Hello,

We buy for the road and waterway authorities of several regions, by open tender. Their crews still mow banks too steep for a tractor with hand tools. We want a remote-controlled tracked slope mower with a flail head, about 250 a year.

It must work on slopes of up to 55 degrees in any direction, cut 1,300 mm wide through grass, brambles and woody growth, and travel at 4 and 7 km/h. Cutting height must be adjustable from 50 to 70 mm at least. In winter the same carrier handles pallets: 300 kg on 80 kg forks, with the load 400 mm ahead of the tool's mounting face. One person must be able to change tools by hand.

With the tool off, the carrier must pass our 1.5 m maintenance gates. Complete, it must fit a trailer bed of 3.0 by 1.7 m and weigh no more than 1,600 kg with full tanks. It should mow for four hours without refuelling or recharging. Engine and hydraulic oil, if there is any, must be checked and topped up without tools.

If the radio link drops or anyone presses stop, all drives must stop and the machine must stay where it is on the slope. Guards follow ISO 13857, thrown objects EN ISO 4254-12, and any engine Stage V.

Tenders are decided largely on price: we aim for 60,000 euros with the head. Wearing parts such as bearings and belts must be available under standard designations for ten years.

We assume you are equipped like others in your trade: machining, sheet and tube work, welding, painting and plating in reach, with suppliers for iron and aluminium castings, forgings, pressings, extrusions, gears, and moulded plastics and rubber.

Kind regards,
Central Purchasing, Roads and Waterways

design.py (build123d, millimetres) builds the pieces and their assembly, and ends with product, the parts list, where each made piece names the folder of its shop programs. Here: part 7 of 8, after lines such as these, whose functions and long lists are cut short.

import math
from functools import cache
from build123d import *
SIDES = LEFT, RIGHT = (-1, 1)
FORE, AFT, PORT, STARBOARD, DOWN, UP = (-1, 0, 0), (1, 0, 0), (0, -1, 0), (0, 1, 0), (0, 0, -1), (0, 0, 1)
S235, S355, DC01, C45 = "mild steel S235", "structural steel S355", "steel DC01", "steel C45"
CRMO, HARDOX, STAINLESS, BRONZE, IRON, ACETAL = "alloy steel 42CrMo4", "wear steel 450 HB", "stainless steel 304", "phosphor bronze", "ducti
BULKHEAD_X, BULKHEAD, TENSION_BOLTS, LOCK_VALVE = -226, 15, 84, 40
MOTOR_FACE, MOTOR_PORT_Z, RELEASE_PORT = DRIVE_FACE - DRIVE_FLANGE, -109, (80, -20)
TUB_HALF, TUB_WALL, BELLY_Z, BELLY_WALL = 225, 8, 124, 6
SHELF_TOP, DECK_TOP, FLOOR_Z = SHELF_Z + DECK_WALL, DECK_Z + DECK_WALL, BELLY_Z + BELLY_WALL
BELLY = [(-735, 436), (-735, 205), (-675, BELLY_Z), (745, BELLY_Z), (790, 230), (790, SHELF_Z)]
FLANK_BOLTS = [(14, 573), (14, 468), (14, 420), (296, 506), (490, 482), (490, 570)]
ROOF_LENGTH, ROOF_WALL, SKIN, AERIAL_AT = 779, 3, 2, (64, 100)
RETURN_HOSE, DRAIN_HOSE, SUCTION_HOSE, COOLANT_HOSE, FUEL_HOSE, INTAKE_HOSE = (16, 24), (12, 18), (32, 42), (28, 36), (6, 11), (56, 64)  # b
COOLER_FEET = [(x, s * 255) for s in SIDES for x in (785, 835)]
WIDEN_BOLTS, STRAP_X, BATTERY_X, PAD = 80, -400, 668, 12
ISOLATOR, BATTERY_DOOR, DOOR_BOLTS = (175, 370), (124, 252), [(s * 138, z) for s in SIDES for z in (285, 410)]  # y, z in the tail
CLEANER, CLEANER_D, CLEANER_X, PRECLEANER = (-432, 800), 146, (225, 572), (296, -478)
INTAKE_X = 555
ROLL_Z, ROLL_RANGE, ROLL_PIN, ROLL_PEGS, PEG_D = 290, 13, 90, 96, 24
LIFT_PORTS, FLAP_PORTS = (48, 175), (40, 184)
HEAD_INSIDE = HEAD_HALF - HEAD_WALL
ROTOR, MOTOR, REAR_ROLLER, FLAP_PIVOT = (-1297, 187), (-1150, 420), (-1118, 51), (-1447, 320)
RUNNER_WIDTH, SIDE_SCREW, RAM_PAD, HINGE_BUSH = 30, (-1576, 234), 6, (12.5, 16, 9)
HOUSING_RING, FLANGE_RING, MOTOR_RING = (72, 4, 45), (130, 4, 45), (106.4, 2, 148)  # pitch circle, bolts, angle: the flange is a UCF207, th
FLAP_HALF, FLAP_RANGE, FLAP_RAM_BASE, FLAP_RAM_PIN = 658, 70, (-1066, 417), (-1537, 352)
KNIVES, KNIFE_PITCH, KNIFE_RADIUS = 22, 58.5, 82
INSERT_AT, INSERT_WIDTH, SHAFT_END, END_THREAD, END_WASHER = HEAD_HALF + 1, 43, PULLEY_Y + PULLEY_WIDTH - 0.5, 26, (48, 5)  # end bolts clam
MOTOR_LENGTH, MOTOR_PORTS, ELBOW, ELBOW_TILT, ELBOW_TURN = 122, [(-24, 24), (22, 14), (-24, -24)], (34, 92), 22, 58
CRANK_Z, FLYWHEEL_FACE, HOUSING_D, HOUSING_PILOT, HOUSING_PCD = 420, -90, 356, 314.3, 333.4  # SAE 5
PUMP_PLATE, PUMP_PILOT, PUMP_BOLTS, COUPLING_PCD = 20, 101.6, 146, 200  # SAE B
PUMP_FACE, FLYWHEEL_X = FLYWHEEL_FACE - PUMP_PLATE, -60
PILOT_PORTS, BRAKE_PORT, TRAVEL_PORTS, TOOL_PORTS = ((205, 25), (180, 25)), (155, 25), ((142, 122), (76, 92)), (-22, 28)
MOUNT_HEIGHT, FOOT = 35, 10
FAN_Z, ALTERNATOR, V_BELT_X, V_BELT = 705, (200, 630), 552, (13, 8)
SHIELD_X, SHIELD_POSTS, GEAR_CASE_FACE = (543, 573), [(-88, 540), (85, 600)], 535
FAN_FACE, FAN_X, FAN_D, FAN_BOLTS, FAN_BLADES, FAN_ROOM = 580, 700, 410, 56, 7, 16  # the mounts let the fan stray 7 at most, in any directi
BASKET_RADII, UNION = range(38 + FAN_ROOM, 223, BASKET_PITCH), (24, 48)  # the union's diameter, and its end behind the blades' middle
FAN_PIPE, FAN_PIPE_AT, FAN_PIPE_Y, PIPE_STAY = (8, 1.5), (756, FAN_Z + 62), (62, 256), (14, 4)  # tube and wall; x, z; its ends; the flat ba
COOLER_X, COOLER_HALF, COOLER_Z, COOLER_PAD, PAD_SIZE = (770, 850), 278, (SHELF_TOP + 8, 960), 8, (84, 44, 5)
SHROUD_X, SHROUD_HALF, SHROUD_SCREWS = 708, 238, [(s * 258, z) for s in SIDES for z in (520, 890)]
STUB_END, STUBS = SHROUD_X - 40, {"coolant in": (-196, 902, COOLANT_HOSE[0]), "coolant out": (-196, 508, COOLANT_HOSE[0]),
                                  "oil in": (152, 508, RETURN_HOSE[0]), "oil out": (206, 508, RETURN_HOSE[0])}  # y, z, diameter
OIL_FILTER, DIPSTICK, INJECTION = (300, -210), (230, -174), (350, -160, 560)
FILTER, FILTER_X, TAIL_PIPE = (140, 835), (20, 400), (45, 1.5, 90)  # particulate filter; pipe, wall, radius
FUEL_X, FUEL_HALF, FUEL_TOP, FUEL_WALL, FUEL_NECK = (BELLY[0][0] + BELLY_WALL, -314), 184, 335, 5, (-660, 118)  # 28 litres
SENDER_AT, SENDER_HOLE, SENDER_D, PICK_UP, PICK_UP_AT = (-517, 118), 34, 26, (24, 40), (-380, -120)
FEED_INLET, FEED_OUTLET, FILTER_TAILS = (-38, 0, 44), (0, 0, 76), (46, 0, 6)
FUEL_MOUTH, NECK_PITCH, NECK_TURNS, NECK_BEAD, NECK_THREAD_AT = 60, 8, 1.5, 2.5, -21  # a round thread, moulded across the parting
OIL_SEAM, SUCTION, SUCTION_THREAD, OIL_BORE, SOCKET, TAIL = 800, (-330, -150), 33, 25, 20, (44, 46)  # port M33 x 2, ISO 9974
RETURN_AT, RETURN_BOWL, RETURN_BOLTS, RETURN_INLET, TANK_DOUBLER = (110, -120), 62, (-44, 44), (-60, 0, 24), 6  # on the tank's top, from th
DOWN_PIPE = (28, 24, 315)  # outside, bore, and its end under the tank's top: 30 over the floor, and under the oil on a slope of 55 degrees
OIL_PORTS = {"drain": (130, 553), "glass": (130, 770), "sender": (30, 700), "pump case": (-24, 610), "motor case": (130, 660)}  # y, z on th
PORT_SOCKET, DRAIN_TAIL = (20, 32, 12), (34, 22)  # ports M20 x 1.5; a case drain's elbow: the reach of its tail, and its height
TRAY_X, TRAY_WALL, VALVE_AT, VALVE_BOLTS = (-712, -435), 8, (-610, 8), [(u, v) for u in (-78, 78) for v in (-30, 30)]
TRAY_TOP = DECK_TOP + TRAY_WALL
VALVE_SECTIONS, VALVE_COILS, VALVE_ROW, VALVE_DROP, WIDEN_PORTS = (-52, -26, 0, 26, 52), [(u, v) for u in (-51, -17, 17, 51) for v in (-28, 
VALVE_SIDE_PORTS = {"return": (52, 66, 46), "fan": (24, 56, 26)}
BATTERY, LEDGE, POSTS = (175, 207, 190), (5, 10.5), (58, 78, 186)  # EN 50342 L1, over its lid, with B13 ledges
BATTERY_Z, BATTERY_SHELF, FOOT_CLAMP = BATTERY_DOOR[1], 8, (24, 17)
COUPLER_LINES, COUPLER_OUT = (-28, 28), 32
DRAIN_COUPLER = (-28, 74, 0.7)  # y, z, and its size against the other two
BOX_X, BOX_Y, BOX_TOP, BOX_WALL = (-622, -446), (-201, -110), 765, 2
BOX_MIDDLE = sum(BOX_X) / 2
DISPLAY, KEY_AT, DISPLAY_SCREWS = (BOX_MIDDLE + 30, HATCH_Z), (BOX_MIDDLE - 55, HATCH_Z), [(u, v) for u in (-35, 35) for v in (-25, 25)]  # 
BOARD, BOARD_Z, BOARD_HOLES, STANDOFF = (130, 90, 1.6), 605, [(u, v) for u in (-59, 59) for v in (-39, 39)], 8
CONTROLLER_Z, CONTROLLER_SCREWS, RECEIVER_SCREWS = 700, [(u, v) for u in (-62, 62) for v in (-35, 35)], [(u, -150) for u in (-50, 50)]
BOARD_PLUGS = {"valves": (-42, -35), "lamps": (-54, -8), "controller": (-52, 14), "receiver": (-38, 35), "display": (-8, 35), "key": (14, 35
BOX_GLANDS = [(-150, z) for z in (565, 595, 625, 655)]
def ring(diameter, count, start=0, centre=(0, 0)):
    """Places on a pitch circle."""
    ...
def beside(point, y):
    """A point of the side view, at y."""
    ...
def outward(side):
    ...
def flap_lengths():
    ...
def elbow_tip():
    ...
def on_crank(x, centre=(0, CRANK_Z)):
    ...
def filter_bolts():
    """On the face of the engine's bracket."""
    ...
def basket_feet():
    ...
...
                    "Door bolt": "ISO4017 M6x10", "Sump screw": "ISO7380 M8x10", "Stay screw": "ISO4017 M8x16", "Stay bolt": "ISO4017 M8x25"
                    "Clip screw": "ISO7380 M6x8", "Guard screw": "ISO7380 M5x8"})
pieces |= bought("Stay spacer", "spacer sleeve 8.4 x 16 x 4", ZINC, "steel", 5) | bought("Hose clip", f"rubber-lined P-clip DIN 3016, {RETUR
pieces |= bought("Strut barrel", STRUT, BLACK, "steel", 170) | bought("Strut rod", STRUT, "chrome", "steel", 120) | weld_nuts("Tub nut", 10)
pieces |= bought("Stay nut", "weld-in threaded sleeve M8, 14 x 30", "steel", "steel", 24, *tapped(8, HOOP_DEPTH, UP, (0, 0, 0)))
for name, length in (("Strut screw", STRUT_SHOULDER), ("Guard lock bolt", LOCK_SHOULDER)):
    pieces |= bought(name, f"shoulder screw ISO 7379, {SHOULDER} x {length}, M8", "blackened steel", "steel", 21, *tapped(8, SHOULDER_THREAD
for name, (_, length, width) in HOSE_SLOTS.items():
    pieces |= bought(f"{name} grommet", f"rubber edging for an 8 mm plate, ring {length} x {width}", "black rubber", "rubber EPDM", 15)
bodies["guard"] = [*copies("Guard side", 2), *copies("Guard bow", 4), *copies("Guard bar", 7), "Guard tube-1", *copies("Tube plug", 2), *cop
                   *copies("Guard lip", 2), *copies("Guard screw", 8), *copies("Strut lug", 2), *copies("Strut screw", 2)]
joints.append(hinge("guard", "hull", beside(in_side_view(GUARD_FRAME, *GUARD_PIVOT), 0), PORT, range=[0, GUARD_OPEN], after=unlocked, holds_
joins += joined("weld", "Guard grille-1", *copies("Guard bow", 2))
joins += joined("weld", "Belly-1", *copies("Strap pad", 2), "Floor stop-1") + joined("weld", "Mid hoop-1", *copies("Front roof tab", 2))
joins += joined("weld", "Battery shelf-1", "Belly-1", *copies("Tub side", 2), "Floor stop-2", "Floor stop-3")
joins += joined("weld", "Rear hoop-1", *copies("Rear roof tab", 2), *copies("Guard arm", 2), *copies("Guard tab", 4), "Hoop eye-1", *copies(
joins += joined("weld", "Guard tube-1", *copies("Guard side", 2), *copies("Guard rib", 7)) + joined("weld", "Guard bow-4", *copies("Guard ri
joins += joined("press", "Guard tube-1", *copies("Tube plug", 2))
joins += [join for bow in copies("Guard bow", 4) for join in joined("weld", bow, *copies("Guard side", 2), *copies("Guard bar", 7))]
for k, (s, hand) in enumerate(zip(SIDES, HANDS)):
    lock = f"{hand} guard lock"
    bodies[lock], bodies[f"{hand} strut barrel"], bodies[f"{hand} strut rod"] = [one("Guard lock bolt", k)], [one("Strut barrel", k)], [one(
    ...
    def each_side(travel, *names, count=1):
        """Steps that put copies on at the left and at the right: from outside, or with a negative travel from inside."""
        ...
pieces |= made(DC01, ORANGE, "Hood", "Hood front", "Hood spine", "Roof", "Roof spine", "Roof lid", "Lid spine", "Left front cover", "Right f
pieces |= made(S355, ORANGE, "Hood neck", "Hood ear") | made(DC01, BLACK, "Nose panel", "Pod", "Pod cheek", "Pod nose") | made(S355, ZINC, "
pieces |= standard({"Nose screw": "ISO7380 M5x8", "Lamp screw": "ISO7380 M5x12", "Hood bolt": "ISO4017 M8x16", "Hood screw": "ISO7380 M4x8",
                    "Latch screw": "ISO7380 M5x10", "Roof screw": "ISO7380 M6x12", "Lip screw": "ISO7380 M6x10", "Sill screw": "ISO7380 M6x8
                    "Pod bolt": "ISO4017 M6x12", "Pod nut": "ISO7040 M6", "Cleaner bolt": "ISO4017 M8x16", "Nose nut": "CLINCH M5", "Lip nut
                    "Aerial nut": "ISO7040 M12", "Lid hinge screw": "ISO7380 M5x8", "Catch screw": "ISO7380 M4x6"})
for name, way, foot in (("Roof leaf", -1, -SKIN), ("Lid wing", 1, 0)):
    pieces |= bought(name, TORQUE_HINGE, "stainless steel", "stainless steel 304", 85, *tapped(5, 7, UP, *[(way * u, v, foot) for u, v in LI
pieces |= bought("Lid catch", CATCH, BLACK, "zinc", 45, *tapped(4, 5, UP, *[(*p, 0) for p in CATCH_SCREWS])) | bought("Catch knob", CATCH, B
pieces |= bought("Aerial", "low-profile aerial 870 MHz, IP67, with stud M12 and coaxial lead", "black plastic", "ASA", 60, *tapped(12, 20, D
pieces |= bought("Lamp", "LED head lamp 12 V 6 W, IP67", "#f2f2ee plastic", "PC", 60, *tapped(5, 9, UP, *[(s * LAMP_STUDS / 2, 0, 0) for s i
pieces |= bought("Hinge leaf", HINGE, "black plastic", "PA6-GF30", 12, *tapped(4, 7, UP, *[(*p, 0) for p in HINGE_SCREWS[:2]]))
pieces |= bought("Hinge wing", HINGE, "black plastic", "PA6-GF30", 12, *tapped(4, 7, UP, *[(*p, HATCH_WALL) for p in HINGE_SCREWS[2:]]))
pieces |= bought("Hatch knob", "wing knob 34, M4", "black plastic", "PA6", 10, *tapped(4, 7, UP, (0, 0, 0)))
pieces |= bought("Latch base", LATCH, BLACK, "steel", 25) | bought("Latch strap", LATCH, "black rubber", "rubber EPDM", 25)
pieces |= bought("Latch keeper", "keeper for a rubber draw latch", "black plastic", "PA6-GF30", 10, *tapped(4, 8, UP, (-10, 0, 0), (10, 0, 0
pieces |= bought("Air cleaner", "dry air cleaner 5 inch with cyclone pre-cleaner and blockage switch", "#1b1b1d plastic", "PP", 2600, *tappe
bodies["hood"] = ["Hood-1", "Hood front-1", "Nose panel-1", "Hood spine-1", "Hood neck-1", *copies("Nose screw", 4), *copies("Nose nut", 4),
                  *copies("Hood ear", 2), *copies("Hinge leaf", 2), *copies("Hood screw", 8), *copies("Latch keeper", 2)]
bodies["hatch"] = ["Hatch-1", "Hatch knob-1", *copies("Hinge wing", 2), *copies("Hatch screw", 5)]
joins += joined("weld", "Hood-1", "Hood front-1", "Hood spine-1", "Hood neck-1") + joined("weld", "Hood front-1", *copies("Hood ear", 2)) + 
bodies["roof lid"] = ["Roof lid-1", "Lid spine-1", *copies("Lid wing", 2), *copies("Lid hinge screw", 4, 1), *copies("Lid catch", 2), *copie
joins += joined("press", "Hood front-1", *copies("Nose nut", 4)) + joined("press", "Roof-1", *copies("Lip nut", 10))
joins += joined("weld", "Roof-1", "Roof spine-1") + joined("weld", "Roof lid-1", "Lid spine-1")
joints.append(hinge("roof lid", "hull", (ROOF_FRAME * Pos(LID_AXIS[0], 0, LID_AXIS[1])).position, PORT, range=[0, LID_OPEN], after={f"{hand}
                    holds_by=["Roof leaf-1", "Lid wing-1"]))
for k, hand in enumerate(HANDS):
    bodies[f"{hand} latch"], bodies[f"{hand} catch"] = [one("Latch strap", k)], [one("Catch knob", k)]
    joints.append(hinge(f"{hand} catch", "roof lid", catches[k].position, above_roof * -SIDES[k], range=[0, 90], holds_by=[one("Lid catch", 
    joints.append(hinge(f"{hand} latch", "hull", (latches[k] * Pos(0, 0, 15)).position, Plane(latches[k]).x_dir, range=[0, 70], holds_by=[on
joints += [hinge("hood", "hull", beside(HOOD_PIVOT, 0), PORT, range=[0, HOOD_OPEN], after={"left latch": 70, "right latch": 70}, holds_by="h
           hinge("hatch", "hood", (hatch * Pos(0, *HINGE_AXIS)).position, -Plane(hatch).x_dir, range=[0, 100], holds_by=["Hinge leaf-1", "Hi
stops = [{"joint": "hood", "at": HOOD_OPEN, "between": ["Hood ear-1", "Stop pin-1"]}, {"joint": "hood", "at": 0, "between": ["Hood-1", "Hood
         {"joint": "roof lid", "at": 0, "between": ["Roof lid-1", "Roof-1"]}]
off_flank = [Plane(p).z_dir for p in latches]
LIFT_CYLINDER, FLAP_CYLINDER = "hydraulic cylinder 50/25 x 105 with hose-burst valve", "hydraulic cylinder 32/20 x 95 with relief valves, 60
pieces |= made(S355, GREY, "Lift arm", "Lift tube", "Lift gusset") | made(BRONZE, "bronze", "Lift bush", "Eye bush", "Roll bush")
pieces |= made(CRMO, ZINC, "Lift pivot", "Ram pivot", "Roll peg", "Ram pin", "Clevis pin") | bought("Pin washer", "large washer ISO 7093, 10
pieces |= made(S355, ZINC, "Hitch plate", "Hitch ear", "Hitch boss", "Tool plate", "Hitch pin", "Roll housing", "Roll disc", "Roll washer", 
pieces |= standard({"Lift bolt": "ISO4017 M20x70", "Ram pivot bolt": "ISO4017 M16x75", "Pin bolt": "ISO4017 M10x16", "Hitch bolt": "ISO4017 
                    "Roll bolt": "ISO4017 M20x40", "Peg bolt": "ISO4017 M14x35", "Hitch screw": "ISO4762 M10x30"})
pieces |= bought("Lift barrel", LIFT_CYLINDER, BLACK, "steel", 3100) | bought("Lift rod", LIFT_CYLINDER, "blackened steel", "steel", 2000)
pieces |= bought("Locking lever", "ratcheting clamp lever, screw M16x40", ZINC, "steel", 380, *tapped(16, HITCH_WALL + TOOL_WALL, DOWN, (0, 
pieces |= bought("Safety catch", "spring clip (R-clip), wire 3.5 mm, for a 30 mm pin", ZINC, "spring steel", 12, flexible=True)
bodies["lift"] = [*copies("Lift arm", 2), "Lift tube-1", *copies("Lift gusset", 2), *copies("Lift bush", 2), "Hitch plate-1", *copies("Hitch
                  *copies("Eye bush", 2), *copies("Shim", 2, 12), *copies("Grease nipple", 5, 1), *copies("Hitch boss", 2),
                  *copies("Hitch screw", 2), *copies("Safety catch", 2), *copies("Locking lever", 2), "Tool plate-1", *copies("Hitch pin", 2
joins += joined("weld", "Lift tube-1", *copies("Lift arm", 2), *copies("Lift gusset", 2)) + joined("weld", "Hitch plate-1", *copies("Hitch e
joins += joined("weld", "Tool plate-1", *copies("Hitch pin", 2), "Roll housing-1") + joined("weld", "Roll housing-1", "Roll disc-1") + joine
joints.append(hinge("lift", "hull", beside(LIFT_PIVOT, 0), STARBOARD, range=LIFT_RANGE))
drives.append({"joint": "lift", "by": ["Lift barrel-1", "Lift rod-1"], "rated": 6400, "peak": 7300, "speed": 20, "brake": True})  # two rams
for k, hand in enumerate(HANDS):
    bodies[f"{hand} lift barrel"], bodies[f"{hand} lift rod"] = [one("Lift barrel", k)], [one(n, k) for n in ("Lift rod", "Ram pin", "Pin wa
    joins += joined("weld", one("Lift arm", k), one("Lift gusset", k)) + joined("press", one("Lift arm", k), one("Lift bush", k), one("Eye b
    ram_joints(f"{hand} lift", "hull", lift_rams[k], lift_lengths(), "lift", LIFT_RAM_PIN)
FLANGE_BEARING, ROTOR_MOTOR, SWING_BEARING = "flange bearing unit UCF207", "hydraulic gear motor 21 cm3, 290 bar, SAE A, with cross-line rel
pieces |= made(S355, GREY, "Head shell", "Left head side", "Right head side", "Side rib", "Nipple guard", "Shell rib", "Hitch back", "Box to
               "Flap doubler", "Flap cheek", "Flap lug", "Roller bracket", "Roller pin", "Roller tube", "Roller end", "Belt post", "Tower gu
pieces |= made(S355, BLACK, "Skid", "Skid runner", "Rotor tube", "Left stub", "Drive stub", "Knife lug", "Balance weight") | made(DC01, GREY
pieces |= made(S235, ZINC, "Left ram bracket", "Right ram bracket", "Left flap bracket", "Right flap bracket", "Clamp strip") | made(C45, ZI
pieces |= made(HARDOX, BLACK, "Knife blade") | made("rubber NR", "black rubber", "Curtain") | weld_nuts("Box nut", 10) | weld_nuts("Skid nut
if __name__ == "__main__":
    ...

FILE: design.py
    pieces |= standard({"Bracket bolt": "ISO4017 M10x20", "Base bolt": "ISO4017 M10x25", "Hinge washer": "ISO7089 M12", "Flap bolt": "ISO4017 M12x35", "Flap nut": "ISO7040 M12",
                        "Curtain bolt": "ISO4017 M8x25", "Skid bolt": "ISO4017 M10x20", "Roller bolt": "ISO4017 M10x16", "Knife bolt": "ISO4017 M12x45", "Knife nut": "ISO7040 M12",
                        "Housing bolt": "ISO4017 M12x20", "Flange bolt": "ISO4017 M12x40", "Flange nut": "ISO7040 M12", "Motor bolt": "ISO4017 M10x40", "Motor nut": "ISO7040 M10", "Belt guard bolt": "ISO4017 M6x110",
                        "Pulley bolt": "ISO4017 M10x25", "Motor washer": "ISO7089 M10", "Curtain nut": "ISO7040 M8", "Slot screw": "ISO10642 M6x12", "Side screw": "ISO7380 M8x8"})
    pieces |= bought("Flap barrel", FLAP_CYLINDER, GREY, "steel", 1500) | bought("Flap rod", FLAP_CYLINDER, "chrome", "steel", 850)
    for name in ("Hinge bush", "Guard hinge bush"):
        pieces |= bought(name, "hardened pivot bush {} x {} x {}".format(*HINGE_BUSH), "steel", "steel", 6)
    pieces |= bought("Knife bush", "hardened flail bush 12.5 x 18 x 12", "steel", "steel", 12) | bought("Rotor key", "parallel key DIN 6885 A 10 x 8 x 28", "steel", "steel", 16)
    pieces |= bought("Rotor inner ring", SWING_BEARING, "steel", "steel", 190) | bought("Rotor outer ring", SWING_BEARING, "steel", "steel", 230)
    pieces |= bought("Flange housing", FLANGE_BEARING, GREY, "cast iron", 1100) | bought("Flange insert", FLANGE_BEARING, "steel", "steel", 400)
    pieces |= bought("Grease nipple", "grease nipple DIN 71412 A M8", ZINC, "steel", 6, *tapped(8, 6, DOWN, (0, 0, 0), male=True))
    pieces |= bought("Rotor pulley", "timing pulley HTD 42-8M-30, bore 35", "blackened steel", "steel", 1700) | bought("Motor pulley", "timing pulley HTD 48-8M-30, bore 22", "blackened steel", "steel", 2400)
    pieces |= bought("Rotor belt", "timing belt HTD 912-8M-30, carbon cord", "black rubber", "rubber CR", 160)
    pieces |= bought("Rotor motor", ROTOR_MOTOR, BLACK, "cast iron", 7800, *tapped(20, 16, UP, *[(*p, -MOTOR_LENGTH) for p in MOTOR_PORTS], pitch=1.5))
    pieces |= bought("Motor shaft", ROTOR_MOTOR, "steel", "steel", 600, *tapped(10, END_THREAD, DOWN, (0, 0, SHAFT_END - HEAD_INSIDE)))
    pieces |= bought("Hose elbow", "swivel hose elbow, stud 20 x 1.5", ZINC, "steel", 240, *tapped(20, 14, DOWN, (0, 0, 0), male=True, pitch=1.5))
    roller_inner, roller_outer = copies("Roller inner ring", 2, 12), copies("Roller outer ring", 2, 12)
    head_plates = ["Left head side-1", "Right head side-1", *copies("Shell rib", 4), "Hitch back-1", *copies("Box cheek", 2)]
    bodies["head roll"] = ["Head shell-1", *head_plates, "Side rib-1", "Nipple guard-1", "Box top-1", "Roll pin-1", "Roll washer-1", "Roll bolt-1", *copies("Roll peg", 2), *copies("Peg bolt", 2),
                           "Left ram bracket-1", "Right ram bracket-1", *copies("Base bolt", 4), "Clevis pin-3", "Pin washer-5", "Pin bolt-5", *copies("Flap bolt", 4), *copies("Flap nut", 4),
                           *copies("Hinge bush", 4), *copies("Hinge washer", 4), "Ram pad-1", *copies("Tower gusset", 2), "Shell liner-1", "Slot cover-1", *copies("Slot screw", 4), "Side screw-1",
                           "Curtain-2", "Clamp strip-2", *copies("Curtain bolt", 7, 1), *copies("Curtain nut", 7, 1), *copies("Box nut", 4), *copies("Skid nut", 6), *copies("Skid", 2), *copies("Skid runner", 2), *copies("Skid bolt", 6),
                           *copies("Roller bracket", 2), *copies("Roller pin", 2), *copies("Roller bolt", 4), *roller_inner, "Bearing housing-1", "Rotor outer ring-1", *copies("Housing bolt", 4),
                           "Grease nipple-1", "Flange housing-1", *copies("Flange bolt", 4), *copies("Flange nut", 4), "Rotor motor-1", *copies("Motor washer", 2), *copies("Motor bolt", 2), *copies("Motor nut", 2), *copies("Hose elbow", 3),
                           "Rotor belt-1", "Belt guard-1", "Belt lid-1", *copies("Belt post", 2), *copies("Belt guard bolt", 2)]
    bodies["flap"] = ["Flap-1", *copies("Flap cheek", 2), *copies("Flap lug", 4), "Left flap bracket-1", "Right flap bracket-1", *copies("Bracket bolt", 4), "Clevis pin-4", "Pin washer-6", "Pin bolt-6",
                      "Flap doubler-1", "Curtain-1", "Clamp strip-1", *copies("Curtain bolt", 7), *copies("Curtain nut", 7)]
    bodies["flap barrel"], bodies["flap rod"], bodies["rotor motor"] = ["Flap barrel-1"], ["Flap rod-1"], ["Motor shaft-1", "Motor pulley-1", "Pulley washer-2", "Pulley bolt-2"]
    bodies["rear roller"] = ["Roller tube-1", *copies("Roller end", 2), *roller_outer]
    bodies["rotor"] = ["Rotor tube-1", "Left stub-1", "Drive stub-1", *copies("Knife lug", 2 * KNIVES), *copies("Knife bolt", KNIVES), *copies("Knife nut", KNIVES), *copies("Knife bush", KNIVES),
                       *copies("Balance weight", 4), "Rotor inner ring-1", "Flange insert-1", "Rotor key-1", "Rotor pulley-1", "Pulley washer-1", "Pulley bolt-1", "Pulley washer-3", "Pulley bolt-3"]
    joins += joined("weld", "Head shell-1", *head_plates) + joined("weld", "Left head side-1", "Side rib-1", "Nipple guard-1") + joined("weld", "Box top-1", "Hitch back-1", *copies("Box cheek", 2), *copies("Box nut", 4))
    joins += joined("weld", "Hitch back-1", "Roll pin-1") + joined("weld", "Flap-1", "Flap doubler-1", *copies("Flap cheek", 2), *copies("Flap lug", 4)) + joined("weld", "Belt lid-1", "Belt guard-1", *copies("Belt post", 2))
    joins += joined("weld", "Rotor tube-1", "Left stub-1", "Drive stub-1", *copies("Knife lug", 2 * KNIVES), *copies("Balance weight", 4)) + joined("weld", "Roller tube-1", *copies("Roller end", 2))
    joins += joined("press", "Left stub-1", "Rotor inner ring-1")
    joins += joined("press", "Drive stub-1", "Flange insert-1") + joined("weld", "Box top-1", "Ram pad-1") + joined("weld", "Shell liner-1", "Head shell-1", "Left head side-1", "Right head side-1")
    joins += joined("weld", "Head shell-1", *copies("Tower gusset", 2)) + joined("weld", "Right head side-1", *copies("Tower gusset", 2))
    for k in range(2):
        joins += joined("weld", one("Skid", k), one("Skid runner", k)) + joined("weld", one("Roller bracket", k), one("Roller pin", k)) + joined("weld", head_plates[k], *copies("Skid nut", 3, k))
        joins += joined("press", one("Roller end", k), roller_outer[k]) + joined("press", one("Roller pin", k), roller_inner[k])
    # The head floats on its roll pin and follows the ground; lifted, it leans against a peg
    joints += [hinge("head roll", "lift", roll_axis.position, AFT, range=[-ROLL_RANGE, ROLL_RANGE], after={"lift": 20}, holds_by="load"),
               hinge("flap", "head roll", beside(FLAP_PIVOT, 0), STARBOARD, range=[0, FLAP_RANGE]), hinge("rear roller", "head roll", beside(REAR_ROLLER, 0), PORT),
               hinge("rotor", "head roll", beside(ROTOR, 0), STARBOARD), hinge("rotor motor", "head roll", beside(MOTOR, 0), STARBOARD)]
    ram_joints("flap", "head roll", flap_ram, flap_lengths(), "flap", FLAP_RAM_PIN)
    stops += [{"joint": "head roll", "at": s * ROLL_RANGE, "between": ["Roll peg-1", "Roll disc-1"]} for s in SIDES]
    couples.append({"follows": "rotor motor", "drive": "rotor", "between": ["Motor pulley-1", "Rotor pulley-1"], "belt": "Rotor belt-1"})
    drives += [{"joint": "rotor", "by": ["Rotor motor-1", "Motor shaft-1"], "rated": 58, "peak": 84, "speed": 18000},  # 200 and 290 bar
               {"joint": "flap", "by": ["Flap barrel-1", "Flap rod-1"], "rated": 108, "peak": 129, "speed": 45}]  # pulling at 50 and 60 bar, 44 from the hinge
    knife_steps = []
    for k, pivot in enumerate(knife_pivots):
        name, blades, bush, head = f"knife {k + 1}", copies("Knife blade", 2, k), one("Knife bush", k), Plane(knife_bolts[k]).z_dir
        for hand, blade in zip(HANDS, blades):
            bodies[f"{name} {hand}"] = [blade]
            joints.append(hinge(f"{name} {hand}", "rotor", pivot.position, STARBOARD, slack=True))
        knife_steps += [group(name, first(bush), *[put(outward(s), 20, blade) for s, blade in zip(SIDES, blades)]), put(Plane(pivot).x_dir, 50, f"@{name}"),
                        put_by([head * 47, Plane(pivot).y_dir * 100], one("Knife bolt", k)), put_by([head * -20, Plane(pivot).y_dir * 100], one("Knife nut", k))]

    lips = [Plane(p).z_dir for p in curtains]
    curtain_steps = [[put(way, 20, one("Curtain", k)), put(way, 20, one("Clamp strip", k)), put(way, 30, *copies("Curtain bolt", 7, k)), put(-way, 15, *copies("Curtain nut", 7, k))]
                     for k, way in enumerate(lips)]
    head_steps = [
        group("head weldment", first("Head shell-1"), put(DOWN, 150, "Shell liner-1"), put(PORT, 20, "Left head side-1"), put(STARBOARD, 20, "Right head side-1"), put(PORT, 30, "Side rib-1", "Nipple guard-1"),
              put(UP, 40, *copies("Tower gusset", 2)), put(UP, 40, *copies("Shell rib", 4)), group("hitch back", first("Hitch back-1"), put(AFT, 50, "Roll pin-1")), put(AFT, 30, "@hitch back"),
              put(UP, 120, *copies("Box cheek", 2)), *each_side(-20, "Skid nut", count=3),
              group("box top", first("Box top-1"), put(DOWN, 20, *copies("Box nut", 4)), put(UP, 20, "Ram pad-1")), put(UP, 30, "@box top")),
        group("rotor", first("Rotor tube-1"), put(PORT, 110, "Left stub-1"), put(STARBOARD, 40, "Drive stub-1"),
              *[put(Plane(p).x_dir, 40, *copies("Knife lug", 2, k)) for k, p in enumerate(knives)], *knife_steps,
              *[put(Plane(p).x_dir, 40, one("Balance weight", k)) for k, p in enumerate(weights)],
              put(PORT, 60, "Rotor inner ring-1", "Rotor outer ring-1"), put(PORT, 60, "Pulley washer-3"), put(PORT, 60, "Pulley bolt-3"), put(PORT, 80, "Bearing housing-1")),
        group("rear roller", first("Roller tube-1"), *each_side(20, "Roller end"), *[put(outward(s), 30, roller_inner[k], roller_outer[k]) for k, s in enumerate(SIDES)],
              *[step for k, s in enumerate(SIDES) for step in (group(f"roller bracket {k + 1}", first(one("Roller bracket", k)), put(outward(-s), 20, one("Roller pin", k))),
                                                               put(outward(s), 40, f"@roller bracket {k + 1}"))]),
        group("flap", first("Flap-1"), *each_side(20, "Flap cheek"), put(-Plane(flap_top).z_dir, 20, "Flap doubler-1"), put(UP, 30, *copies("Flap lug", 4)), put(UP, 20, "Left flap bracket-1", "Right flap bracket-1"),
              put(Plane(flap_top).z_dir, 25, *copies("Bracket bolt", 4)), *curtain_steps[0]),
        group("belt guard", first("Belt lid-1"), put(PORT, 20, *copies("Belt post", 2)), put(PORT, 20, "Belt guard-1")),
        group("tool plate", first("Tool plate-1"), put(AFT, 40, *copies("Hitch pin", 2)), put(FORE, 50, "Roll housing-1"), put(FORE, 30, "Roll disc-1"), put(FORE, 110, "Roll bush-1"),
              put(UP, 20, "Grease nipple-10")),
        *[group(f"skid {k + 1}", first(one("Skid", k)), put(DOWN, 30, one("Skid runner", k))) for k in range(2)],
        group("head", first("@head weldment"), put(PORT, 50, *copies("Flange bolt", 4)), put(DOWN, 360, "@rotor"), put(PORT, 30, *copies("Housing bolt", 4), "Grease nipple-1", "Side screw-1"),
              put(DOWN, 200, "Slot cover-1"), put(STARBOARD, 20, *copies("Slot screw", 4)),
              put(STARBOARD, 100, "Flange housing-1", "Flange insert-1"), put(STARBOARD, 30, *copies("Flange nut", 4)), put(AFT, 12, "Rotor key-1"),
              put(PORT, 100, "Rotor motor-1", "Motor shaft-1"), put(STARBOARD, 30, *copies("Motor washer", 2)), put(STARBOARD, 45, *copies("Motor bolt", 2)),
              *[put_by([(0, -17, 0), beside(p, 0)], one("Motor nut", k)) for k, p in enumerate(ring(*MOTOR_RING))],
              group("belt drive", first("Rotor pulley-1", "Motor pulley-1"), {"put": ["Rotor belt-1"], "in_place": "wound"}), put(STARBOARD, 50, "@belt drive"),  # an endless belt, laid round both
              put(STARBOARD, 20, *copies("Pulley washer", 2)), put(STARBOARD, 30, *copies("Pulley bolt", 2)),
              *[put(PORT, 40, one("Hose elbow", k)) for k in (2, 1, 0)],
              put(STARBOARD, 110, "@belt guard"), put(STARBOARD, 120, *copies("Belt guard bolt", 2)),
              put_by([(6, 0, 0), (0, 0, -120)], "@rear roller"), *each_side(20, "Roller bolt", count=2), put(PORT, 30, "@skid 1"), put(STARBOARD, 30, "@skid 2"), *each_side(25, "Skid bolt", count=3),
              *curtain_steps[1], put(FORE, 200, "@flap"),
              *[put_by([(0, way * s * travel, 0), (0, 0, 120)], *copies(name, 2, k)) for k, s in enumerate(SIDES)
                for name, way, travel in (("Hinge bush", 1, 12), ("Hinge washer", 1, 5), ("Flap bolt", 1, 35.5), ("Flap nut", -1, 22))],
              put(UP, 20, "Left ram bracket-1", "Right ram bracket-1"), put(UP, 30, *copies("Base bolt", 4)), put(UP, 80, "Flap barrel-1", "Flap rod-1"),
              put(PORT, 60, *copies("Clevis pin", 2, 1)), put(STARBOARD, 20, *copies("Pin washer", 2, 2)), put(STARBOARD, 20, *copies("Pin bolt", 2, 2)),
              put(AFT, 110, "@tool plate"), put(AFT, 30, "Roll washer-1"), put(AFT, 50, "Roll bolt-1"), put(AFT, 25, *copies("Roll peg", 2)), put(AFT, 35.5, *copies("Peg bolt", 2))),
        put(FORE, 80, "@head"), put(AFT, 42, *copies("Locking lever", 2)), put(UP, 50, *copies("Safety catch", 2))]

    # Power train, tanks and electrics
    ENGINE = "three-cylinder diesel engine 27.5 kW at 3000 rpm, Stage V, with top-loading oil filter, starter, glow plugs and alternator 12 V 55 A"
    PUMPS = "pump stack: piston pumps 12 + 12 + 20 cm3 with 12 V solenoids, charge pump with two-speed and brake-release valves, gear pump 4.5 cm3"
    WIDENER = "hydraulic cylinder 40/22 x 175 with load-holding valve and transfer pipes to both ends"
    pieces |= made(STAINLESS, "stainless steel", "Tail pipe", "Pipe flange") | made("rubber EPDM", "black rubber", "Cooler pad") | made("foam", "black foam", "Lid gasket")
    pieces |= made(DC01, BLACK, "Fan shroud", "Belt shield", "Fuel strap", "Control box", "Box end", "Box frame", "Box lid") | made("FR4", "green", "Relay board")
    pieces |= made(S235, BLACK, "Oil tank floor", "Oil tank", "Oil tank front", "Oil tank end", "Oil baffle", "Tank doubler", "Tray", "Fan pipe", "Pipe stay")
    pieces |= made("HDPE", "#e4e0d0 plastic", "Fuel tank")
    pieces |= standard({"Fan bolt": "ISO4762 M8x25", "Mount bolt": "ISO4017 M10x20", "Coupling screw": "ISO4762 M8x25", "Plate bolt": "ISO4017 M10x35", "Pump screw": "ISO4762 M12x35",
                        "Pipe bolt": "ISO4017 M8x16", "Cooler bolt": "ISO4017 M10x30", "Shroud bolt": "ISO4017 M6x12", "Strap screw": "ISO4762 M8x12", "Filler screw": "ISO7380 M5x12",
                        "Tank bolt": "ISO4017 M8x16", "Tray bolt": "ISO4017 M8x16", "Valve screw": "ISO4762 M8x20", "Coupler screw": "ISO4762 M8x25", "Widening bolt": "ISO4017 M10x30",
                        "Battery bolt": "ISO4017 M8x25", "Box bolt": "ISO4017 M8x10", "Lid screw": "ISO7380 M4x10", "Display screw": "ISO7380 M4x8",
                        "Standoff": "STANDOFF M3x8", "Board screw": "ISO4762 M3x6", "Unit screw": "ISO7380 M5x10", "Fuse screw": "ISO7380 M5x12", "Filter screw": "ISO4762 M6x16",
                        "Lid nut": "CLINCH M4", "Basket nut": "CLINCH M6", "Basket bolt": "ISO4017 M6x10", "Shield bolt": "ISO4017 M8x50", "Fuel filter screw": "ISO4762 M8x20"})
    pieces |= bought("Feed pump", "electric diesel feed pump 12 V 2 A, 0.5 bar, 100 l/h, self-priming to 1.5 m", ZINC, "steel", 420)
    pieces |= bought("Fuel filter", "diesel filter 5 micron with water separator, drain and hand primer", "aluminium", "aluminium", 950)
    pieces |= bought("Shield spacer", "spacer sleeve 8.4 x 16 x 38", ZINC, "steel", 43)
    pieces |= bought("Engine", ENGINE, "#4c5257 paint", "cast iron", 150000, *tapped(10, 20, AFT, *[(FLYWHEEL_FACE, *p) for p in ring(HOUSING_PCD, 8, 22.5, (0, CRANK_Z))]),
                     *tapped(8, 12, FORE, *[(FILTER_X[1], FILTER[0] + s * 39, FILTER[1]) for s in SIDES]), *tapped(8, 18, FORE, *[(GEAR_CASE_FACE, *p) for p in SHIELD_POSTS]),
                     *tapped(8, 14, STARBOARD, *filter_bolts()))
    pieces |= bought("Crankshaft", ENGINE, "steel", "steel", 36000, *tapped(8, 18, UP, *[(*p, FLYWHEEL_X) for p in ring(COUPLING_PCD, 6)]))
    pieces |= bought("Fan pulley", ENGINE, BLACK, "steel", 1300, *tapped(8, 16, DOWN, *[(*p, FAN_FACE) for p in ring(FAN_BOLTS, 4)])) | bought("Alternator pulley", ENGINE, ZINC, "steel", 600)
    pieces |= bought("Fan belt", "V-belt AVX13 x 1150", "black rubber", "rubber CR", 120) | bought("Fan", "reversible fan 410 with seven blades", "#c8281e plastic", "PA6-GF30", 3200)
    pieces |= bought("Engine mount", "captive rubber-metal engine mount 76 x 35, M10, with stops at 3 mm all round", ZINC, "steel", 520, *tapped(10, 14, UP, (0, 0, 0)), *tapped(10, 14, DOWN, (0, 0, MOUNT_HEIGHT)))
    pieces |= bought("Pump plate", "pump mounting flange SAE 5 to SAE B", ZINC, "steel", 15900, *tapped(12, PUMP_PLATE + 4, DOWN, *[(s * PUMP_BOLTS / 2, 0, PUMP_PLATE) for s in SIDES]))
    pieces |= bought("Coupling", "flexible flywheel coupling SAE 6.5, splined 13 teeth", BLACK, "steel", 1700)
    pieces |= bought("Pump stack", PUMPS, "#2a2c30 paint", "cast iron", 36000) | bought("Pump shaft", PUMPS, "steel", "steel", 1700)
    pieces |= bought("Cooler", "coolant and oil cooler, aluminium, with a 3 bar bypass for cold oil", "aluminium", "aluminium", 17000, *tapped(10, 18, UP, *[(*p, COOLER_Z[0]) for p in COOLER_FEET]),
                     *tapped(6, 14, AFT, *[(COOLER_X[0], *p) for p in SHROUD_SCREWS]))
    pieces |= bought("Fuel cap", "screw-on fuel cap with gasket, vent and roll-over valve", "black plastic", "PA6", 90) | bought("Tank grommet", "fuel tank grommet 26 x 34", "black rubber", "rubber NBR", 9)
    pieces |= bought("Fuel sender", "push-in fuel level sender 12 V with feed and return tails", "black plastic", "acetal (POM)", 70)
    pieces |= bought("Pick-up", "weighted fuel pick-up strainer, with its hose", "brass", "brass", 110) | bought("Battery clamp", "battery foot clamp for B13 ledges", "black plastic", "PA6-GF30", 30)
    pieces |= bought("Battery", "AGM starter battery 12 V 50 Ah, L1", "#25272a plastic", "PP", 15500) | bought("Oil filler", "filler breather with gasket and strainer", "chrome", "steel", 260)
    pieces |= bought("Return filter", f"tank-top return filter with gasket, 50 l/min, 10 micron, 2.5 bar bypass, down pipe, tail {RETURN_HOSE[0]}", "aluminium", "aluminium", 680) | weld_nuts("Buffer post", 8)
    pieces |= bought("Suction elbow", "hose elbow with sealing ring, stud 33 x 2, tail 32", ZINC, "steel", 520, *tapped(SUCTION_THREAD, 18, UP, (0, 0, 0), male=True, pitch=2))
    pieces |= bought("Suction socket", "weld socket 33 x 2", "steel", "steel", 150, *tapped(SUCTION_THREAD, SOCKET, UP, (0, 0, 0), pitch=2))
    pieces |= bought("Port socket", "weld socket 20 x 1.5", "steel", "steel", 45, *tapped(PORT_SOCKET[0], PORT_SOCKET[2], UP, (0, 0, 0), pitch=1.5))
    for name, what, grams in (("Drain valve", "capped oil drain valve for a push-on hose", 110), ("Sight glass", "oil sight glass", 60), ("Oil sender", "oil level and temperature sender 12 V", 150),
                              ("Drain elbow", f"adjustable hose elbow, tail {DRAIN_HOSE[0]}", 130)):
        pieces |= bought(name, f"{what}, with sealing ring, stud 20 x 1.5", "brass", "brass", grams, *tapped(PORT_SOCKET[0], PORT_SOCKET[2], DOWN, (0, 0, 0), male=True, pitch=1.5))
    pieces |= bought("Hood buffer", "rubber buffer 30 x 30 with stud M8", "black rubber", "rubber NR", 40, *tapped(8, 23, DOWN, (0, 0, 0), male=True))

    pieces |= bought("Fan guard", "half of a split wire finger guard for a 410 blade circle, slots 6 mm", BLACK, "steel", 520) | bought("Fuse holder", "sealed holder with midi fuse 32 V 30 A", "black plastic", "PA6", 50)
    pieces |= bought("Start box", "sealed relay box 12 V: start relay 70 A with 40 A fuse, glow relay 70 A with 50 A fuse, main relay 30 A with 20 A fuse", "black plastic", "PA6", 220)
    pieces |= bought("Valve block", "solenoid valve block 12 V, twelve coils of 1.5 A, 160 bar: four double-acting sections, seat and float valves for the lift, "
                     "unloading and fan valves, 50 bar reducing and relieving valve for the tensioners' feed", ZINC, "steel", 8500, *tapped(16, 16, AFT, (-66, 0, 46), pitch=1.5))
    pieces |= bought("Accumulator", "diaphragm accumulator 0.075 l, 210 bar", BLACK, "steel", 700, *tapped(16, 14, DOWN, (0, 0, 0), male=True, pitch=1.5))
    pieces |= bought("Coupler block", "flat-face coupler block ISO 16028, two lines", ZINC, "steel", 2400)
    pieces |= bought("Rotor coupler block", "flat-face coupler block ISO 16028, two lines and a case drain", ZINC, "steel", 2800)
    pieces |= bought("Widening barrel", WIDENER, BLACK, "steel", 2400) | bought("Widening rod", WIDENER, "chrome", "steel", 1400)
    pieces |= bought("Grommet", "sealing cable grommet 6 x 16, IP67", "black rubber", "rubber EPDM", 2)
    pieces |= bought("Display", "colour display 4.3 inch with panel seal, CAN, 12 V 4 W", "#202a33 plastic", "PC", 350, *tapped(4, 9, UP, *[(*p, 0) for p in DISPLAY_SCREWS]))
    pieces |= bought("Controller", "machine controller 12 V, CAN, 24 outputs of 3 A, with tilt sensor", "aluminium", "aluminium", 700, *tapped(5, 10, UP, *[(*p, 0) for p in CONTROLLER_SCREWS]))
    pieces |= bought("Receiver", "radio receiver 870 MHz, CAN, 12 V, with two stop relays and an aerial socket", "#e0b020 plastic", "PC", 400, *tapped(5, 10, UP, *[(u, 0, 0) for u, _ in RECEIVER_SCREWS]))
    for name, contact, what, colour, thread, panel in (("Key switch", "Key contact", "sealed key switch off-on-start 12 V 20 A", "chrome", 22, BOX_WALL),
                                                       ("Stop button", "Stop contact", "emergency stop button 12 V 6 A, latching, two channels", "red plastic", 22, SKIN),
                                                       ("Isolator", "Isolator contact", "battery isolator switch 12 V 250 A", "red plastic", 24, BELLY_WALL)):
        pieces |= bought(name, what, colour, "PA6", 40, *tapped(thread, panel + 12, DOWN, (0, 0, 0), male=True, pitch=1.5))
        pieces |= bought(contact, f"contact block of the {what}", "black plastic", "PA6", 60, *tapped(thread, 14, UP, (0, 0, 0), pitch=1.5))
    bodies["engine"] = ["Crankshaft-1", "Coupling-1", *copies("Coupling screw", 6), "Pump shaft-1"]
    bodies["fan"], bodies["alternator"] = ["Fan pulley-1", "Fan-1", *copies("Fan bolt", 4)], ["Alternator pulley-1"]
    joins += joined("weld", "Oil tank floor-1", "Oil tank-1", "Oil tank front-1", "Oil baffle-1", "Suction socket-1")
    joins += joined("weld", "Oil tank-1", "Oil tank front-1", "Tank doubler-1", *copies("Buffer post", 2)) + joined("weld", "Oil tank front-1", *copies("Port socket", len(OIL_PORTS)))
    joins += joined("snap", "Fuel tank-1", "Tank grommet-1") + joined("press", "Tank grommet-1", "Fuel sender-1") + joined("rests", "Fuel tank-1", "Pick-up-1")
    joins += [join for end in copies("Oil tank end", 2) for join in joined("weld", end, "Oil tank floor-1", "Oil tank-1", "Oil tank front-1")]
    joins += joined("weld", "Tail pipe-1", "Pipe flange-1") + joined("weld", "Control box-1", *copies("Box end", 2)) + joined("press", "Control box-1", *copies("Standoff", 4))
    joins += joined("weld", "Box frame-1", "Control box-1", *copies("Box end", 2)) + joined("press", "Box frame-1", *copies("Lid nut", 8))
    joins += joined("press", "Fan shroud-1", *copies("Basket nut", 4)) + joined("weld", "Fan shroud-1", "Pipe stay-1", "Fan pipe-1") + joined("weld", "Pipe stay-1", "Fan pipe-1")
    joins += [join for k in range(2) for join in joined("snap", one("Box end", k), *copies("Grommet", 4, k))]
    joints += [hinge("engine", "hull", on_crank(0), AFT), hinge("fan", "hull", on_crank(0, (0, FAN_Z)), AFT), hinge("alternator", "hull", on_crank(0, ALTERNATOR), AFT)]
    couples += [{"follows": name, "drive": "engine", "between": [wheel, "Crankshaft-1"], "belt": "Fan belt-1"} for name, wheel in (("fan", "Fan pulley-1"), ("alternator", "Alternator pulley-1"))]
    bodies["fuel cap"] = ["Fuel cap-1"]
    joints.append(hinge("fuel cap", "hull", (*FUEL_NECK, FUEL_TOP), UP, type="screw", pitch=NECK_PITCH, range=(0, 360 * (NECK_TURNS + 1)), comes_out=True))
    stops.append({"joint": "fuel cap", "at": 0, "between": ["Fuel cap-1", "Fuel tank-1"]})
    drives.append({"joint": "engine", "by": ["Engine-1", "Crankshaft-1"], "rated": 87, "peak": 105, "speed": 18000})
    for k, hand in enumerate(HANDS):
        bodies[f"{hand} widening"] += [one("Widening rod", k), one("Clevis pin", k), one("Pin washer", 2 + k), one("Pin bolt", 2 + k)]
        drives.append({"joint": f"{hand} widening", "by": [one("Widening barrel", k), one("Widening rod", k)], "rated": 12000, "peak": 14000, "speed": 40})  # 140 and 160 bar, pulling

    over_tank = oil_filler().z_dir
    engine_unit = ["Engine-1", "Crankshaft-1", "Fan pulley-1", "Alternator pulley-1"]
    power_steps = [
        *[put(outward(s), 220, one("Widening barrel", k), one("Widening rod", k)) for k, s in enumerate(SIDES)], *each_side(35, "Widening bolt", count=2),
        group("fuel tank", first("Fuel tank-1"), put(UP, 20, "Tank grommet-1"), put(UP, 200, "Fuel sender-1"),
              put_by([(0, 0, 60), (FUEL_NECK[0] - PICK_UP_AT[0], FUEL_NECK[1] - PICK_UP_AT[1], 0), (0, 0, 420)], "Pick-up-1")),
        put_by([(0, 0, 28), (8, 0, 0), (0, 0, 540)], "@fuel tank"), put_by([(0, 0, 320), (1400, 0, 0)], "Fuel strap-1"), put_by([(0, 0, 340), (1400, 0, 0)], *copies("Strap screw", 2)),
        put(AFT, 30, "Isolator-1"), put_by([(-20, 0, 0), (0, 0, 200), (300, 0, 0)], "Isolator contact-1"), put(UP, 30, "Battery clamp-1"), put(UP, 30, "Battery bolt-1"),
        put(UP, 20, "Fuse holder-1", "Start box-1", "Feed pump-1"), put(UP, 20, *copies("Fuse screw", 6)),
        put(UP, 40, *copies("Engine mount", 4)), put(DOWN, 30, *copies("Mount bolt", 4)),
        group("tail pipe", first("Tail pipe-1"), put(FORE, 20, "Pipe flange-1")),
        group("engine", first(*engine_unit), {"put": ["Fan belt-1"], "in_place": "wound"},  # endless, and tensioned by swinging the alternator
              put(AFT, 50, *copies("Shield spacer", 2)), put(AFT, 50, "Belt shield-1"), put(AFT, 60, *copies("Shield bolt", 2)),
              put(PORT, 30, "Fuel filter-1"), put(PORT, 25, *copies("Fuel filter screw", 2)), put(FORE, 50, "Coupling-1"), put(FORE, 40, *copies("Coupling screw", 6)), put(FORE, 30, "Pump plate-1"), put(FORE, 40, *copies("Plate bolt", 8))),
        put_by([(0, 0, 30), (22, 0, 0), (0, 0, 850)], "@engine"), put(UP, 700, *copies("Mount bolt", 2, 2)), put(UP, 30, *copies("Mount bolt", 2, 3)),
        put(AFT, 20, "@tail pipe"), put(AFT, 20, *copies("Pipe bolt", 2)),
        put_by([(-46, 0, 0), (0, 0, 300), (-100, 0, 0), (0, 0, 300)], "Pump stack-1", "Pump shaft-1"), put_by([(-40, 0, 0), (0, 0, 300), (-200, 0, 0)], *copies("Pump screw", 2)),
        put(AFT, 200, *copies("Fan guard", 2)), put(AFT, 200, "Fan-1"), put(AFT, 200, *copies("Fan bolt", 4)), put(UP, 20, *copies("Cooler pad", 2)),
        group("shroud", first("Fan shroud-1"), put(AFT, 20, *copies("Basket nut", 4)), put(AFT, 30, "Pipe stay-1"), put(STARBOARD, 200, "Fan pipe-1")),
        group("cooler", first("Cooler-1"), put(FORE, 80, "@shroud"), put(FORE, 20, *copies("Shroud bolt", 4))), put(AFT, 160, "@cooler"), put(DOWN, 40, *copies("Cooler bolt", 4)),
        *[put_by([(-11, 0, 0), (0, math.copysign(250, y), 0)], one("Basket bolt", k)) for k, (y, _) in enumerate(basket_feet())],
        put(AFT, 300, "Battery-1"), put(AFT, 60, "Battery clamp-2"), put_by([(0, 0, 30), (100, 0, 0)], "Battery bolt-2"), put(AFT, 20, "Battery door-1"), put(AFT, 20, *copies("Door bolt", 4)),
        group("tank top", first("Oil tank-1"), put(-over_tank, 8, "Tank doubler-1"), put(over_tank, 20, *copies("Buffer post", 2))),
        group("oil tank", first("Oil tank floor-1"), put(UP, 20, "Oil baffle-1"), put(DOWN, 20, "Suction socket-1"), put(UP, 300, "@tank top"), put(FORE, 20, "Oil tank front-1"),
              *each_side(20, "Oil tank end"), put(FORE, 20, *copies("Port socket", len(OIL_PORTS))), put(FORE, 70, "Drain valve-1", "Sight glass-1", "Oil sender-1", *copies("Drain elbow", 2)),
              put(DOWN, 20, "Suction elbow-1"), put(over_tank, DOWN_PIPE[2] + 20, "Oil filler-1", "Return filter-1", *copies("Hood buffer", 2)),
              put(over_tank, 20, *copies("Filler screw", 3), *copies("Filter screw", 2))),
        put(UP, 300, "@oil tank"), put(UP, 20, *copies("Tank bolt", 4)),
        group("control box", first("Control box-1"), put(STARBOARD, 20, *copies("Standoff", 4)), put(FORE, 20, "Box end-1"), put(AFT, 20, "Box end-2"),
              group("box frame", first("Box frame-1"), put(STARBOARD, 20, *copies("Lid nut", 8))), put(PORT, 20, "@box frame"),
              put(FORE, 20, *copies("Grommet", 4)), put(AFT, 20, *copies("Grommet", 4, 1)), put(STARBOARD, 20, "Controller-1"), put(UP, 20, "Receiver-1"),
              put(PORT, 100, *copies("Unit screw", 4)), put_by([(0, 0, -35), (0, -100, 0)], *copies("Unit screw", 2, 2)), put(PORT, 100, "Relay board-1"), put(PORT, 20, *copies("Board screw", 4))),
        group("box lid", first("Box lid-1"), put(PORT, 30, "Display-1", "Key switch-1"), put(STARBOARD, 20, *copies("Display screw", 4), "Key contact-1")),
        group("tray", first("Tray-1"), put(UP, 30, "@control box", "Valve block-1"), put_by([(0, 0, 35), (0, -100, 0)], *copies("Box bolt", 2)),
              put(UP, 25, *copies("Valve screw", 4)), put(FORE, 20, "Accumulator-1"), put(PORT, 20, "Lid gasket-1"), put(PORT, 50, "@box lid"), put(PORT, 20, *copies("Lid screw", 8))),
        put(UP, 200, "@tray"), put(UP, 20, *copies("Tray bolt", 4)), {**put_by([(0, 0, 4 * NECK_PITCH), (0, 0, 100)], "Fuel cap-1"), "lead": NECK_PITCH, "at": (*FUEL_NECK, FUEL_TOP)},
        *[step for k, way in enumerate(off_flank) for step in (put(way, 20, one("Flank cover", k)), put(way, 50, *copies("Flank bolt", len(FLANK_BOLTS), k), one(("Coupler block", "Rotor coupler block")[k])),
                                                               put(way, 60, *copies("Coupler screw", 2, k)))]]
    track_steps = [*running_gear, put(UP, 70, *copies("Clevis pin", 2)), put(DOWN, 20, *copies("Pin washer", 2, 1)), put(DOWN, 30, *copies("Pin bolt", 2, 1)),
                   {"put": copies("Track", 2), "in_place": "wound"}]  # endless, and levered on with the idlers drawn back

    # Hoses. The travel pumps and the tool pump work in closed loops; the gear pump feeds the valve block, whose return alone passes cooler and filter.
    # The travel motors drain into the pumps' case; that case and the rotor motor's each have a hose of their own to the tank.
    # Fuel goes from the pick-up by the feed pump and the filter to the injection pump, and what is left goes back to the tank.
    # Only charge oil through the brake valve frees the spring brakes: without current the valve vents both to tank, whatever the pressure in the loops
    valves = Pos(*VALVE_AT, TRAY_TOP)
    valve_port = lambda section, side: port(valves, (VALVE_SECTIONS[section], side * VALVE_ROW, -VALVE_DROP))
    under_valve = lambda section, side, row: shifted([valve_port(section, row)], 0, side * 40, -39)[0]
    side_port = lambda name: port(valves, VALVE_SIDE_PORTS[name])
    cooler_port = lambda name: (STUB_END, *STUBS[name][:2])
    hoses = []

    for k, (s, hand) in enumerate(zip(SIDES, HANDS)):
        frame, barrel, inward = f"{hand} widening", f"{hand} lift barrel", outward(-s)
        for (z, drop), rise, row in zip(TRAVEL_PORTS, (-14, 14), SIDES):  # 1/2 inch, with slack for the widening
            lane = on_side(s, (-150 + 2 * rise, 175, 318 + rise), (-20, 192, 322 + rise), (130, 190, 325 + rise), (225, 221, 325 + rise), (280, 300, 338 + rise),
                           (335, 345, 290 + rise), (400, 292, 225 + 2 * rise, frame))
            hoses.append(cable(22, outward(s), AFT, port(pump_face, (s * 62, drop, z)), *lane, port(motors[k], (-61, -s * row * 22, MOTOR_PORT_Z), frame)))
        for (z, drop), row in zip(PILOT_PORTS, SIDES):  # case drain and second speed
            lane = on_side(s, (-230 + 10 * row, 165, 366), (-20, 199 + 7 * row, 358), (170, 190 + 7 * row, 358), (262 - 14 * row, 216, 353),
                           (345, 290 + 8 * row, 375), (440, 305, 372 + 8 * row), (525 + 12 * row, 258, 345, frame))
            hoses.append(cable(10, outward(s), DOWN, port(pump_face, (s * 64, drop, z)), *lane, port(motors[k], (12 * row, -s * 64, MOTOR_PORT_Z - 4), frame)))
        lane = on_side(s, (-215, 150, 385), (-120, 196, 378), (-20, 200, 372), (150, 180, 374), (250, 185, 352), (298, 221, 336), (335, 262, 352), (395, 255, 405), (480, 250, 412), (540, 315, 385, frame))
        hoses.append(cable(10, outward(s), DOWN, port(pump_face, (s * 64, *BRAKE_PORT[::-1])), *lane, port(motors[k], (0, -s * RELEASE_PORT[0], RELEASE_PORT[1]), frame)))  # brake release
        for row, (length, x, z) in zip(SIDES, ((LIFT_PORTS[0], -545, 474), (LIFT_PORTS[1], -592, 456))):
            lead = [port(lift_rams[k], (50, 0, 160), barrel)] if row == LEFT else []
            hoses.append(cable(12, Plane(lift_rams[k]).z_dir, UP, port(lift_rams[k], (37, 0, length + 34), barrel), *lead,
                               *on_side(s, (x, 221, z), (x / 2 - 300, 150, z)), under_valve(2, s, row), valve_port(2, row)))
            hoses.append(ferrule(hoses[-1], 0, 20))
        loop = [(-40, 368, 246, frame), (40, 352, 280), (108, 342, 292), (150, 295, 298), (106, 248, 298), (20, 250, 294)]  # slack for the widening
        hoses.append(cable(12, AFT, UP, port(tensioners[k], (0, -4, -LOCK_VALVE), frame),
                           *on_side(s, (-135, 482, 214, frame), (-85, 412, 226, frame), *loop, (-92, 221, 290), (-160, 203, 286),
                                    (-400, 202, 322), (-520, 185, 385), (-578, 125, 464)), under_valve(3, s, s), valve_port(3, s)))
        section = 1 if s == LEFT else 4
        for row, z in zip(SIDES, WIDEN_PORTS):
            lane = on_side(s, (-90, 180 + 18 * row, 240), (-200, 202, 264 + 7 * row), (-420, 202, 288 + 7 * row), (-530, 200, 345 + 9 * row), (VALVE_AT[0] + VALVE_SECTIONS[section] + 14, 150, 430 + 9 * row))
            hoses.append(cable(12, FORE, UP, port(wideners[k], (s * 9, 33, z)), *lane, under_valve(section, s, row), valve_port(section, row)))
    behind_block = lambda k, row: port(coupler_blocks[k], (-22, row * 12, -22))
    flank_ways = [Plane(p).x_dir for p in coupler_blocks]
    for row in SIDES:
        hoses.append(cable(22, FORE, flank_ways[1], port(pump_face, (84, TOOL_PORTS[row > 0], 314)), (-505 - 14 * row, 112, 480 - 20 * row), (-502 - 14 * row, 175, 570 - 6 * row),
                           (-420, 249, 605 - 12 * row), behind_block(1, row)))
        hoses.append(cable(14, PORT, flank_ways[0], port(valves, (VALVE_SECTIONS[0], -56, 38 + 11 * row)), *shifted([(-664, -170, 566), (-618, -220, 562), (-500, -232, 566)], 0, 0, 8 * row),
                           (-412, -252, 599 + 11 * row), behind_block(0, row)))
    clipped = [port(p, (0, 0, (RETURN_HOSE[1] + 5) / 2)) for p in clips[::-1]]  # low along the wall, 200 and more from the exhaust
    drain_tail = lambda name: port(oil_ports[name], (DRAIN_TAIL[0], 0, DRAIN_TAIL[1]))
    hoses += [cable(SUCTION_HOSE[1], FORE, FORE, port(suction, (TAIL[0], 0, -TAIL[1])), port(pump_face, (-130, 0, 404))),
              cable(14, STARBOARD, FORE, port(pump_face, (70, 0, 450)), (-530, 112, 462), (-470, 92, 525), (-462, 36, 570), port(valves, (96, 0, 46))),
              cable(RETURN_HOSE[1], STARBOARD, AFT, side_port("return"), (-548, 138, 548), (-500, 172, 470), (-400, 188, 405), (-50, 199, 396), (460, 184, 396), (550, 168, 432), (608, 155, 492),
                    cooler_port("oil in")),
              cable(RETURN_HOSE[1], FORE, Plane(tank_top).x_dir, cooler_port("oil out"), (596, 236, 520), (540, 286, 552), *shifted(clipped[:1], 20, 0, 0), *clipped, *shifted(clipped[-1:], -20, 0, 0),
                    (-70, 286, 620), (-95, 250, 760), (-112, 200, 868), (-200, 130, 926), port(return_filter, RETURN_INLET)),
              cable(DRAIN_HOSE[1], UP, UP, port(pump_face, (0, -76, 358)), drain_tail("pump case")),
              cable(6, STARBOARD, PORT, side_port("fan"), (-578, 120, 545), (-520, 182, 496), (-400, 205, 428), (-50, 204, 420), (220, 198, 420), (480, 194, 420), (585, 184, 462), (625, 222, 560),
                    (690, 258, 690), (742, 278, 756), beside(FAN_PIPE_AT, FAN_PIPE_Y[1])),  # reverses the fan, by the pipe in the shroud and the loop to its union
              cable(6, PORT, DOWN, beside(FAN_PIPE_AT, FAN_PIPE_Y[0]), (FAN_X + UNION[1] - 4, 0, FAN_Z + UNION[0] / 2)),
              cable(COOLANT_HOSE[1], UP, AFT, (470, -62, 854), (500, -88, 930), (590, -165, 935), cooler_port("coolant in")),
              cable(COOLANT_HOSE[1], PORT, AFT, (520, -90, 678), (520, -180, 660), (562, -224, 560), cooler_port("coolant out")),
              cable(INTAKE_HOSE[1], None, None, (INTAKE_X, CLEANER[0] + 142, CLEANER[1]), (INTAKE_X, -210, CLEANER[1]))]
    fuel_way = [(-420, 135, 368), (-335, 150, 445), (-260, 160, 497), (-165, 115, 505), (-150, -60, 560)]
    filter_tail = lambda end: port(fuel_filter, (end * FILTER_TAILS[0], *FILTER_TAILS[1:]))
    injection = lambda row: (INJECTION[0], INJECTION[1] - 12, INJECTION[2] + 14 * row)
    hoses += [cable(FUEL_HOSE[1], AFT, AFT, port(sender, (36, -8, 9)), *shifted(fuel_way, 0, 0, -6), (-85, -195, 565), (5, -246, 520), port(feed_pump, FEED_INLET)),
              cable(FUEL_HOSE[1], UP, AFT, port(feed_pump, FEED_OUTLET), (92, -256, 640), (48, -240, 770), (58, -221, 838), filter_tail(-1)),
              cable(FUEL_HOSE[1], AFT, AFT, filter_tail(1), (228, -240, 824), (222, -252, 700), (250, -205, 595), injection(1)),
              cable(FUEL_HOSE[1], AFT, AFT, port(sender, (36, 8, 9)), *shifted(fuel_way, 0, 0, 6), (-75, -180, 590), (60, -200, 572), (240, -196, 550), injection(-1))]
    # The pick-up's hose reaches each corner of the tank's floor
    hoses.append(cable(FUEL_HOSE[1] - 2, DOWN, DOWN, port(sender, (7, 0, -66)), (-490, 100, 205), (-440, 30, 190), (-395, -70, 225), (*PICK_UP_AT, FLOOR_Z + FUEL_WALL + PICK_UP[1])))

    # The tool hoses arch to the rotor motor in one wrap; the flap's hoses hang past the nose in another
    arch = [(-610, 308, 668), (-735, 303, 738), (-865, 300, 754, "lift"), (-982, 328, 672, "lift"), (-1062, 408, 548, "head roll")]
    swag = [(-690, -300, 505), (-820, -312, 420), (-935, -300, 378, "lift"), (-985, -190, 400, "lift"), (-1010, -70, 446, "head roll")]
    elbow_way = (elbows[0] * Rot(0, -ELBOW_TILT, 0) * Pos(-1, 0)).position - elbows[0].position
    hoses += [cable(62, None, None, *arch), cable(34, None, None, *swag)]
    for row, elbow in zip(SIDES, elbows):
        hoses.append(cable(26, -flank_ways[1], elbow_way, port(coupler_blocks[1], (-150, COUPLER_LINES[row > 0], COUPLER_OUT)), *shifted(arch, 0, 14 * row, 0), port(elbow, elbow_tip(), "head roll")))
        lead = [port(flap_ram, (50, -14, 40), "flap barrel")] if row == RIGHT else []
        hoses.append(cable(14, -flank_ways[0], Plane(flap_ram).z_dir, port(coupler_blocks[0], (-150, COUPLER_LINES[row > 0], COUPLER_OUT)), (-585, -290, 572 + 16 * row), *shifted(swag, 0, 0, 8 * row),
                           *lead, port(flap_ram, (28, 0, FLAP_PORTS[row > 0]), "flap barrel")))
        hoses.append(ferrule(hoses[-1], -1, 20))
    hoses += [cable(14, -flank_ways[1], elbow_way, port(coupler_blocks[1], (-150 * DRAIN_COUPLER[2], *DRAIN_COUPLER[:2])), *shifted(arch[:-1], -12, 0, 12),
                    (-1078, 408, 558, "head roll"), port(elbows[2], elbow_tip(), "head roll")),
              cable(DRAIN_HOSE[1], UP, PORT, port(coupler_blocks[1], (0, -24, -22)), (-346, 268, 697), (-428, 232, 686), drain_tail("motor case"))]

    # Electrics, 12 V: battery 50 Ah and alternator 55 A, through the isolator.
    #   starter, 200 A: 35 mm2 from the isolator; the engine block is the return
    #   start box: 10 mm2 from the starter's stud; its start relay feeds the starter's solenoid (fuse 40 A) and its glow relay the glow plugs (fuse 50 A), each by 6 mm2;
    #     its main relay feeds the engine controller (fuse 20 A) by 2.5 mm2: injectors, metering valve, coolant, oil pressure and speed sensors, and the fuel feed pump, 2 A
    #   board: 4 mm2 from the starter's stud through a 30 A fuse, and back to the engine block; main fuse F5 20 A; the key switch pulls in relay K1, which feeds
    #     F1 5 A: receiver, display and the controller's logic (CAN in the same leads); F2 3 A: both lamps
    #   K2 and K3, 16 A each, lie in series; each is held in by its own contact of the stop button and its own stop relay in the receiver. They feed
    #     F3 15 A: 22 of the controller's 24 outputs, 1.5 A each and seven at a time: 12 to the valve block's coils, 6 to the three pump servos,
    #       the two-speed valve, the brake valve, and the coils of the start and glow relays (on the key's start contact, or by radio)
    #     F4 5 A: the engine controller's run signal and, from its plug back through the feed's lead, the main relay's coil
    #   when either drops, F3 and F4 are dead: the pumps centre, the brake valve vents and the spring brakes close, the lift's seat valves shut, the engine stops
    #   the controller also drops the brake valve when the sticks are centred; it tries K2 and K3 at each start by the point between them, and won't crank if one sticks
    #   the controller reads the fuel and oil senders, the air cleaner's switch and its own tilt sensor; a coaxial lead joins the receiver to the aerial on the roof
    RED, LOOM = "red rubber", "black plastic"
    terminal = lambda name: port(board, (*BOARD_PLUGS[name], BOARD[2]))
    post = lambda side: (BATTERY_X + POSTS[0], side * (POSTS[1] + 9), BATTERY_Z + POSTS[2] - 8)
    stud = lambda side: (BELLY[-1][0] - BELLY_WALL - 44, ISOLATOR[0] + side * 12, ISOLATOR[1])
    plug = lambda z: (BOX_MIDDLE - 94, BOX_Y[1] + 17, CONTROLLER_Z + z)
    radio = lambda dy: (BOX_MIDDLE - 78, RECEIVER_SCREWS[0][1] + dy, BOX_TOP + 16)
    to_trunk = lambda k: [(-422, -128, BOX_GLANDS[k][1] - 3), (-428 - 5 * k, -88, BOX_GLANDS[k][1] / 2 + 274), (-432 - 3 * k, -76, 526)]
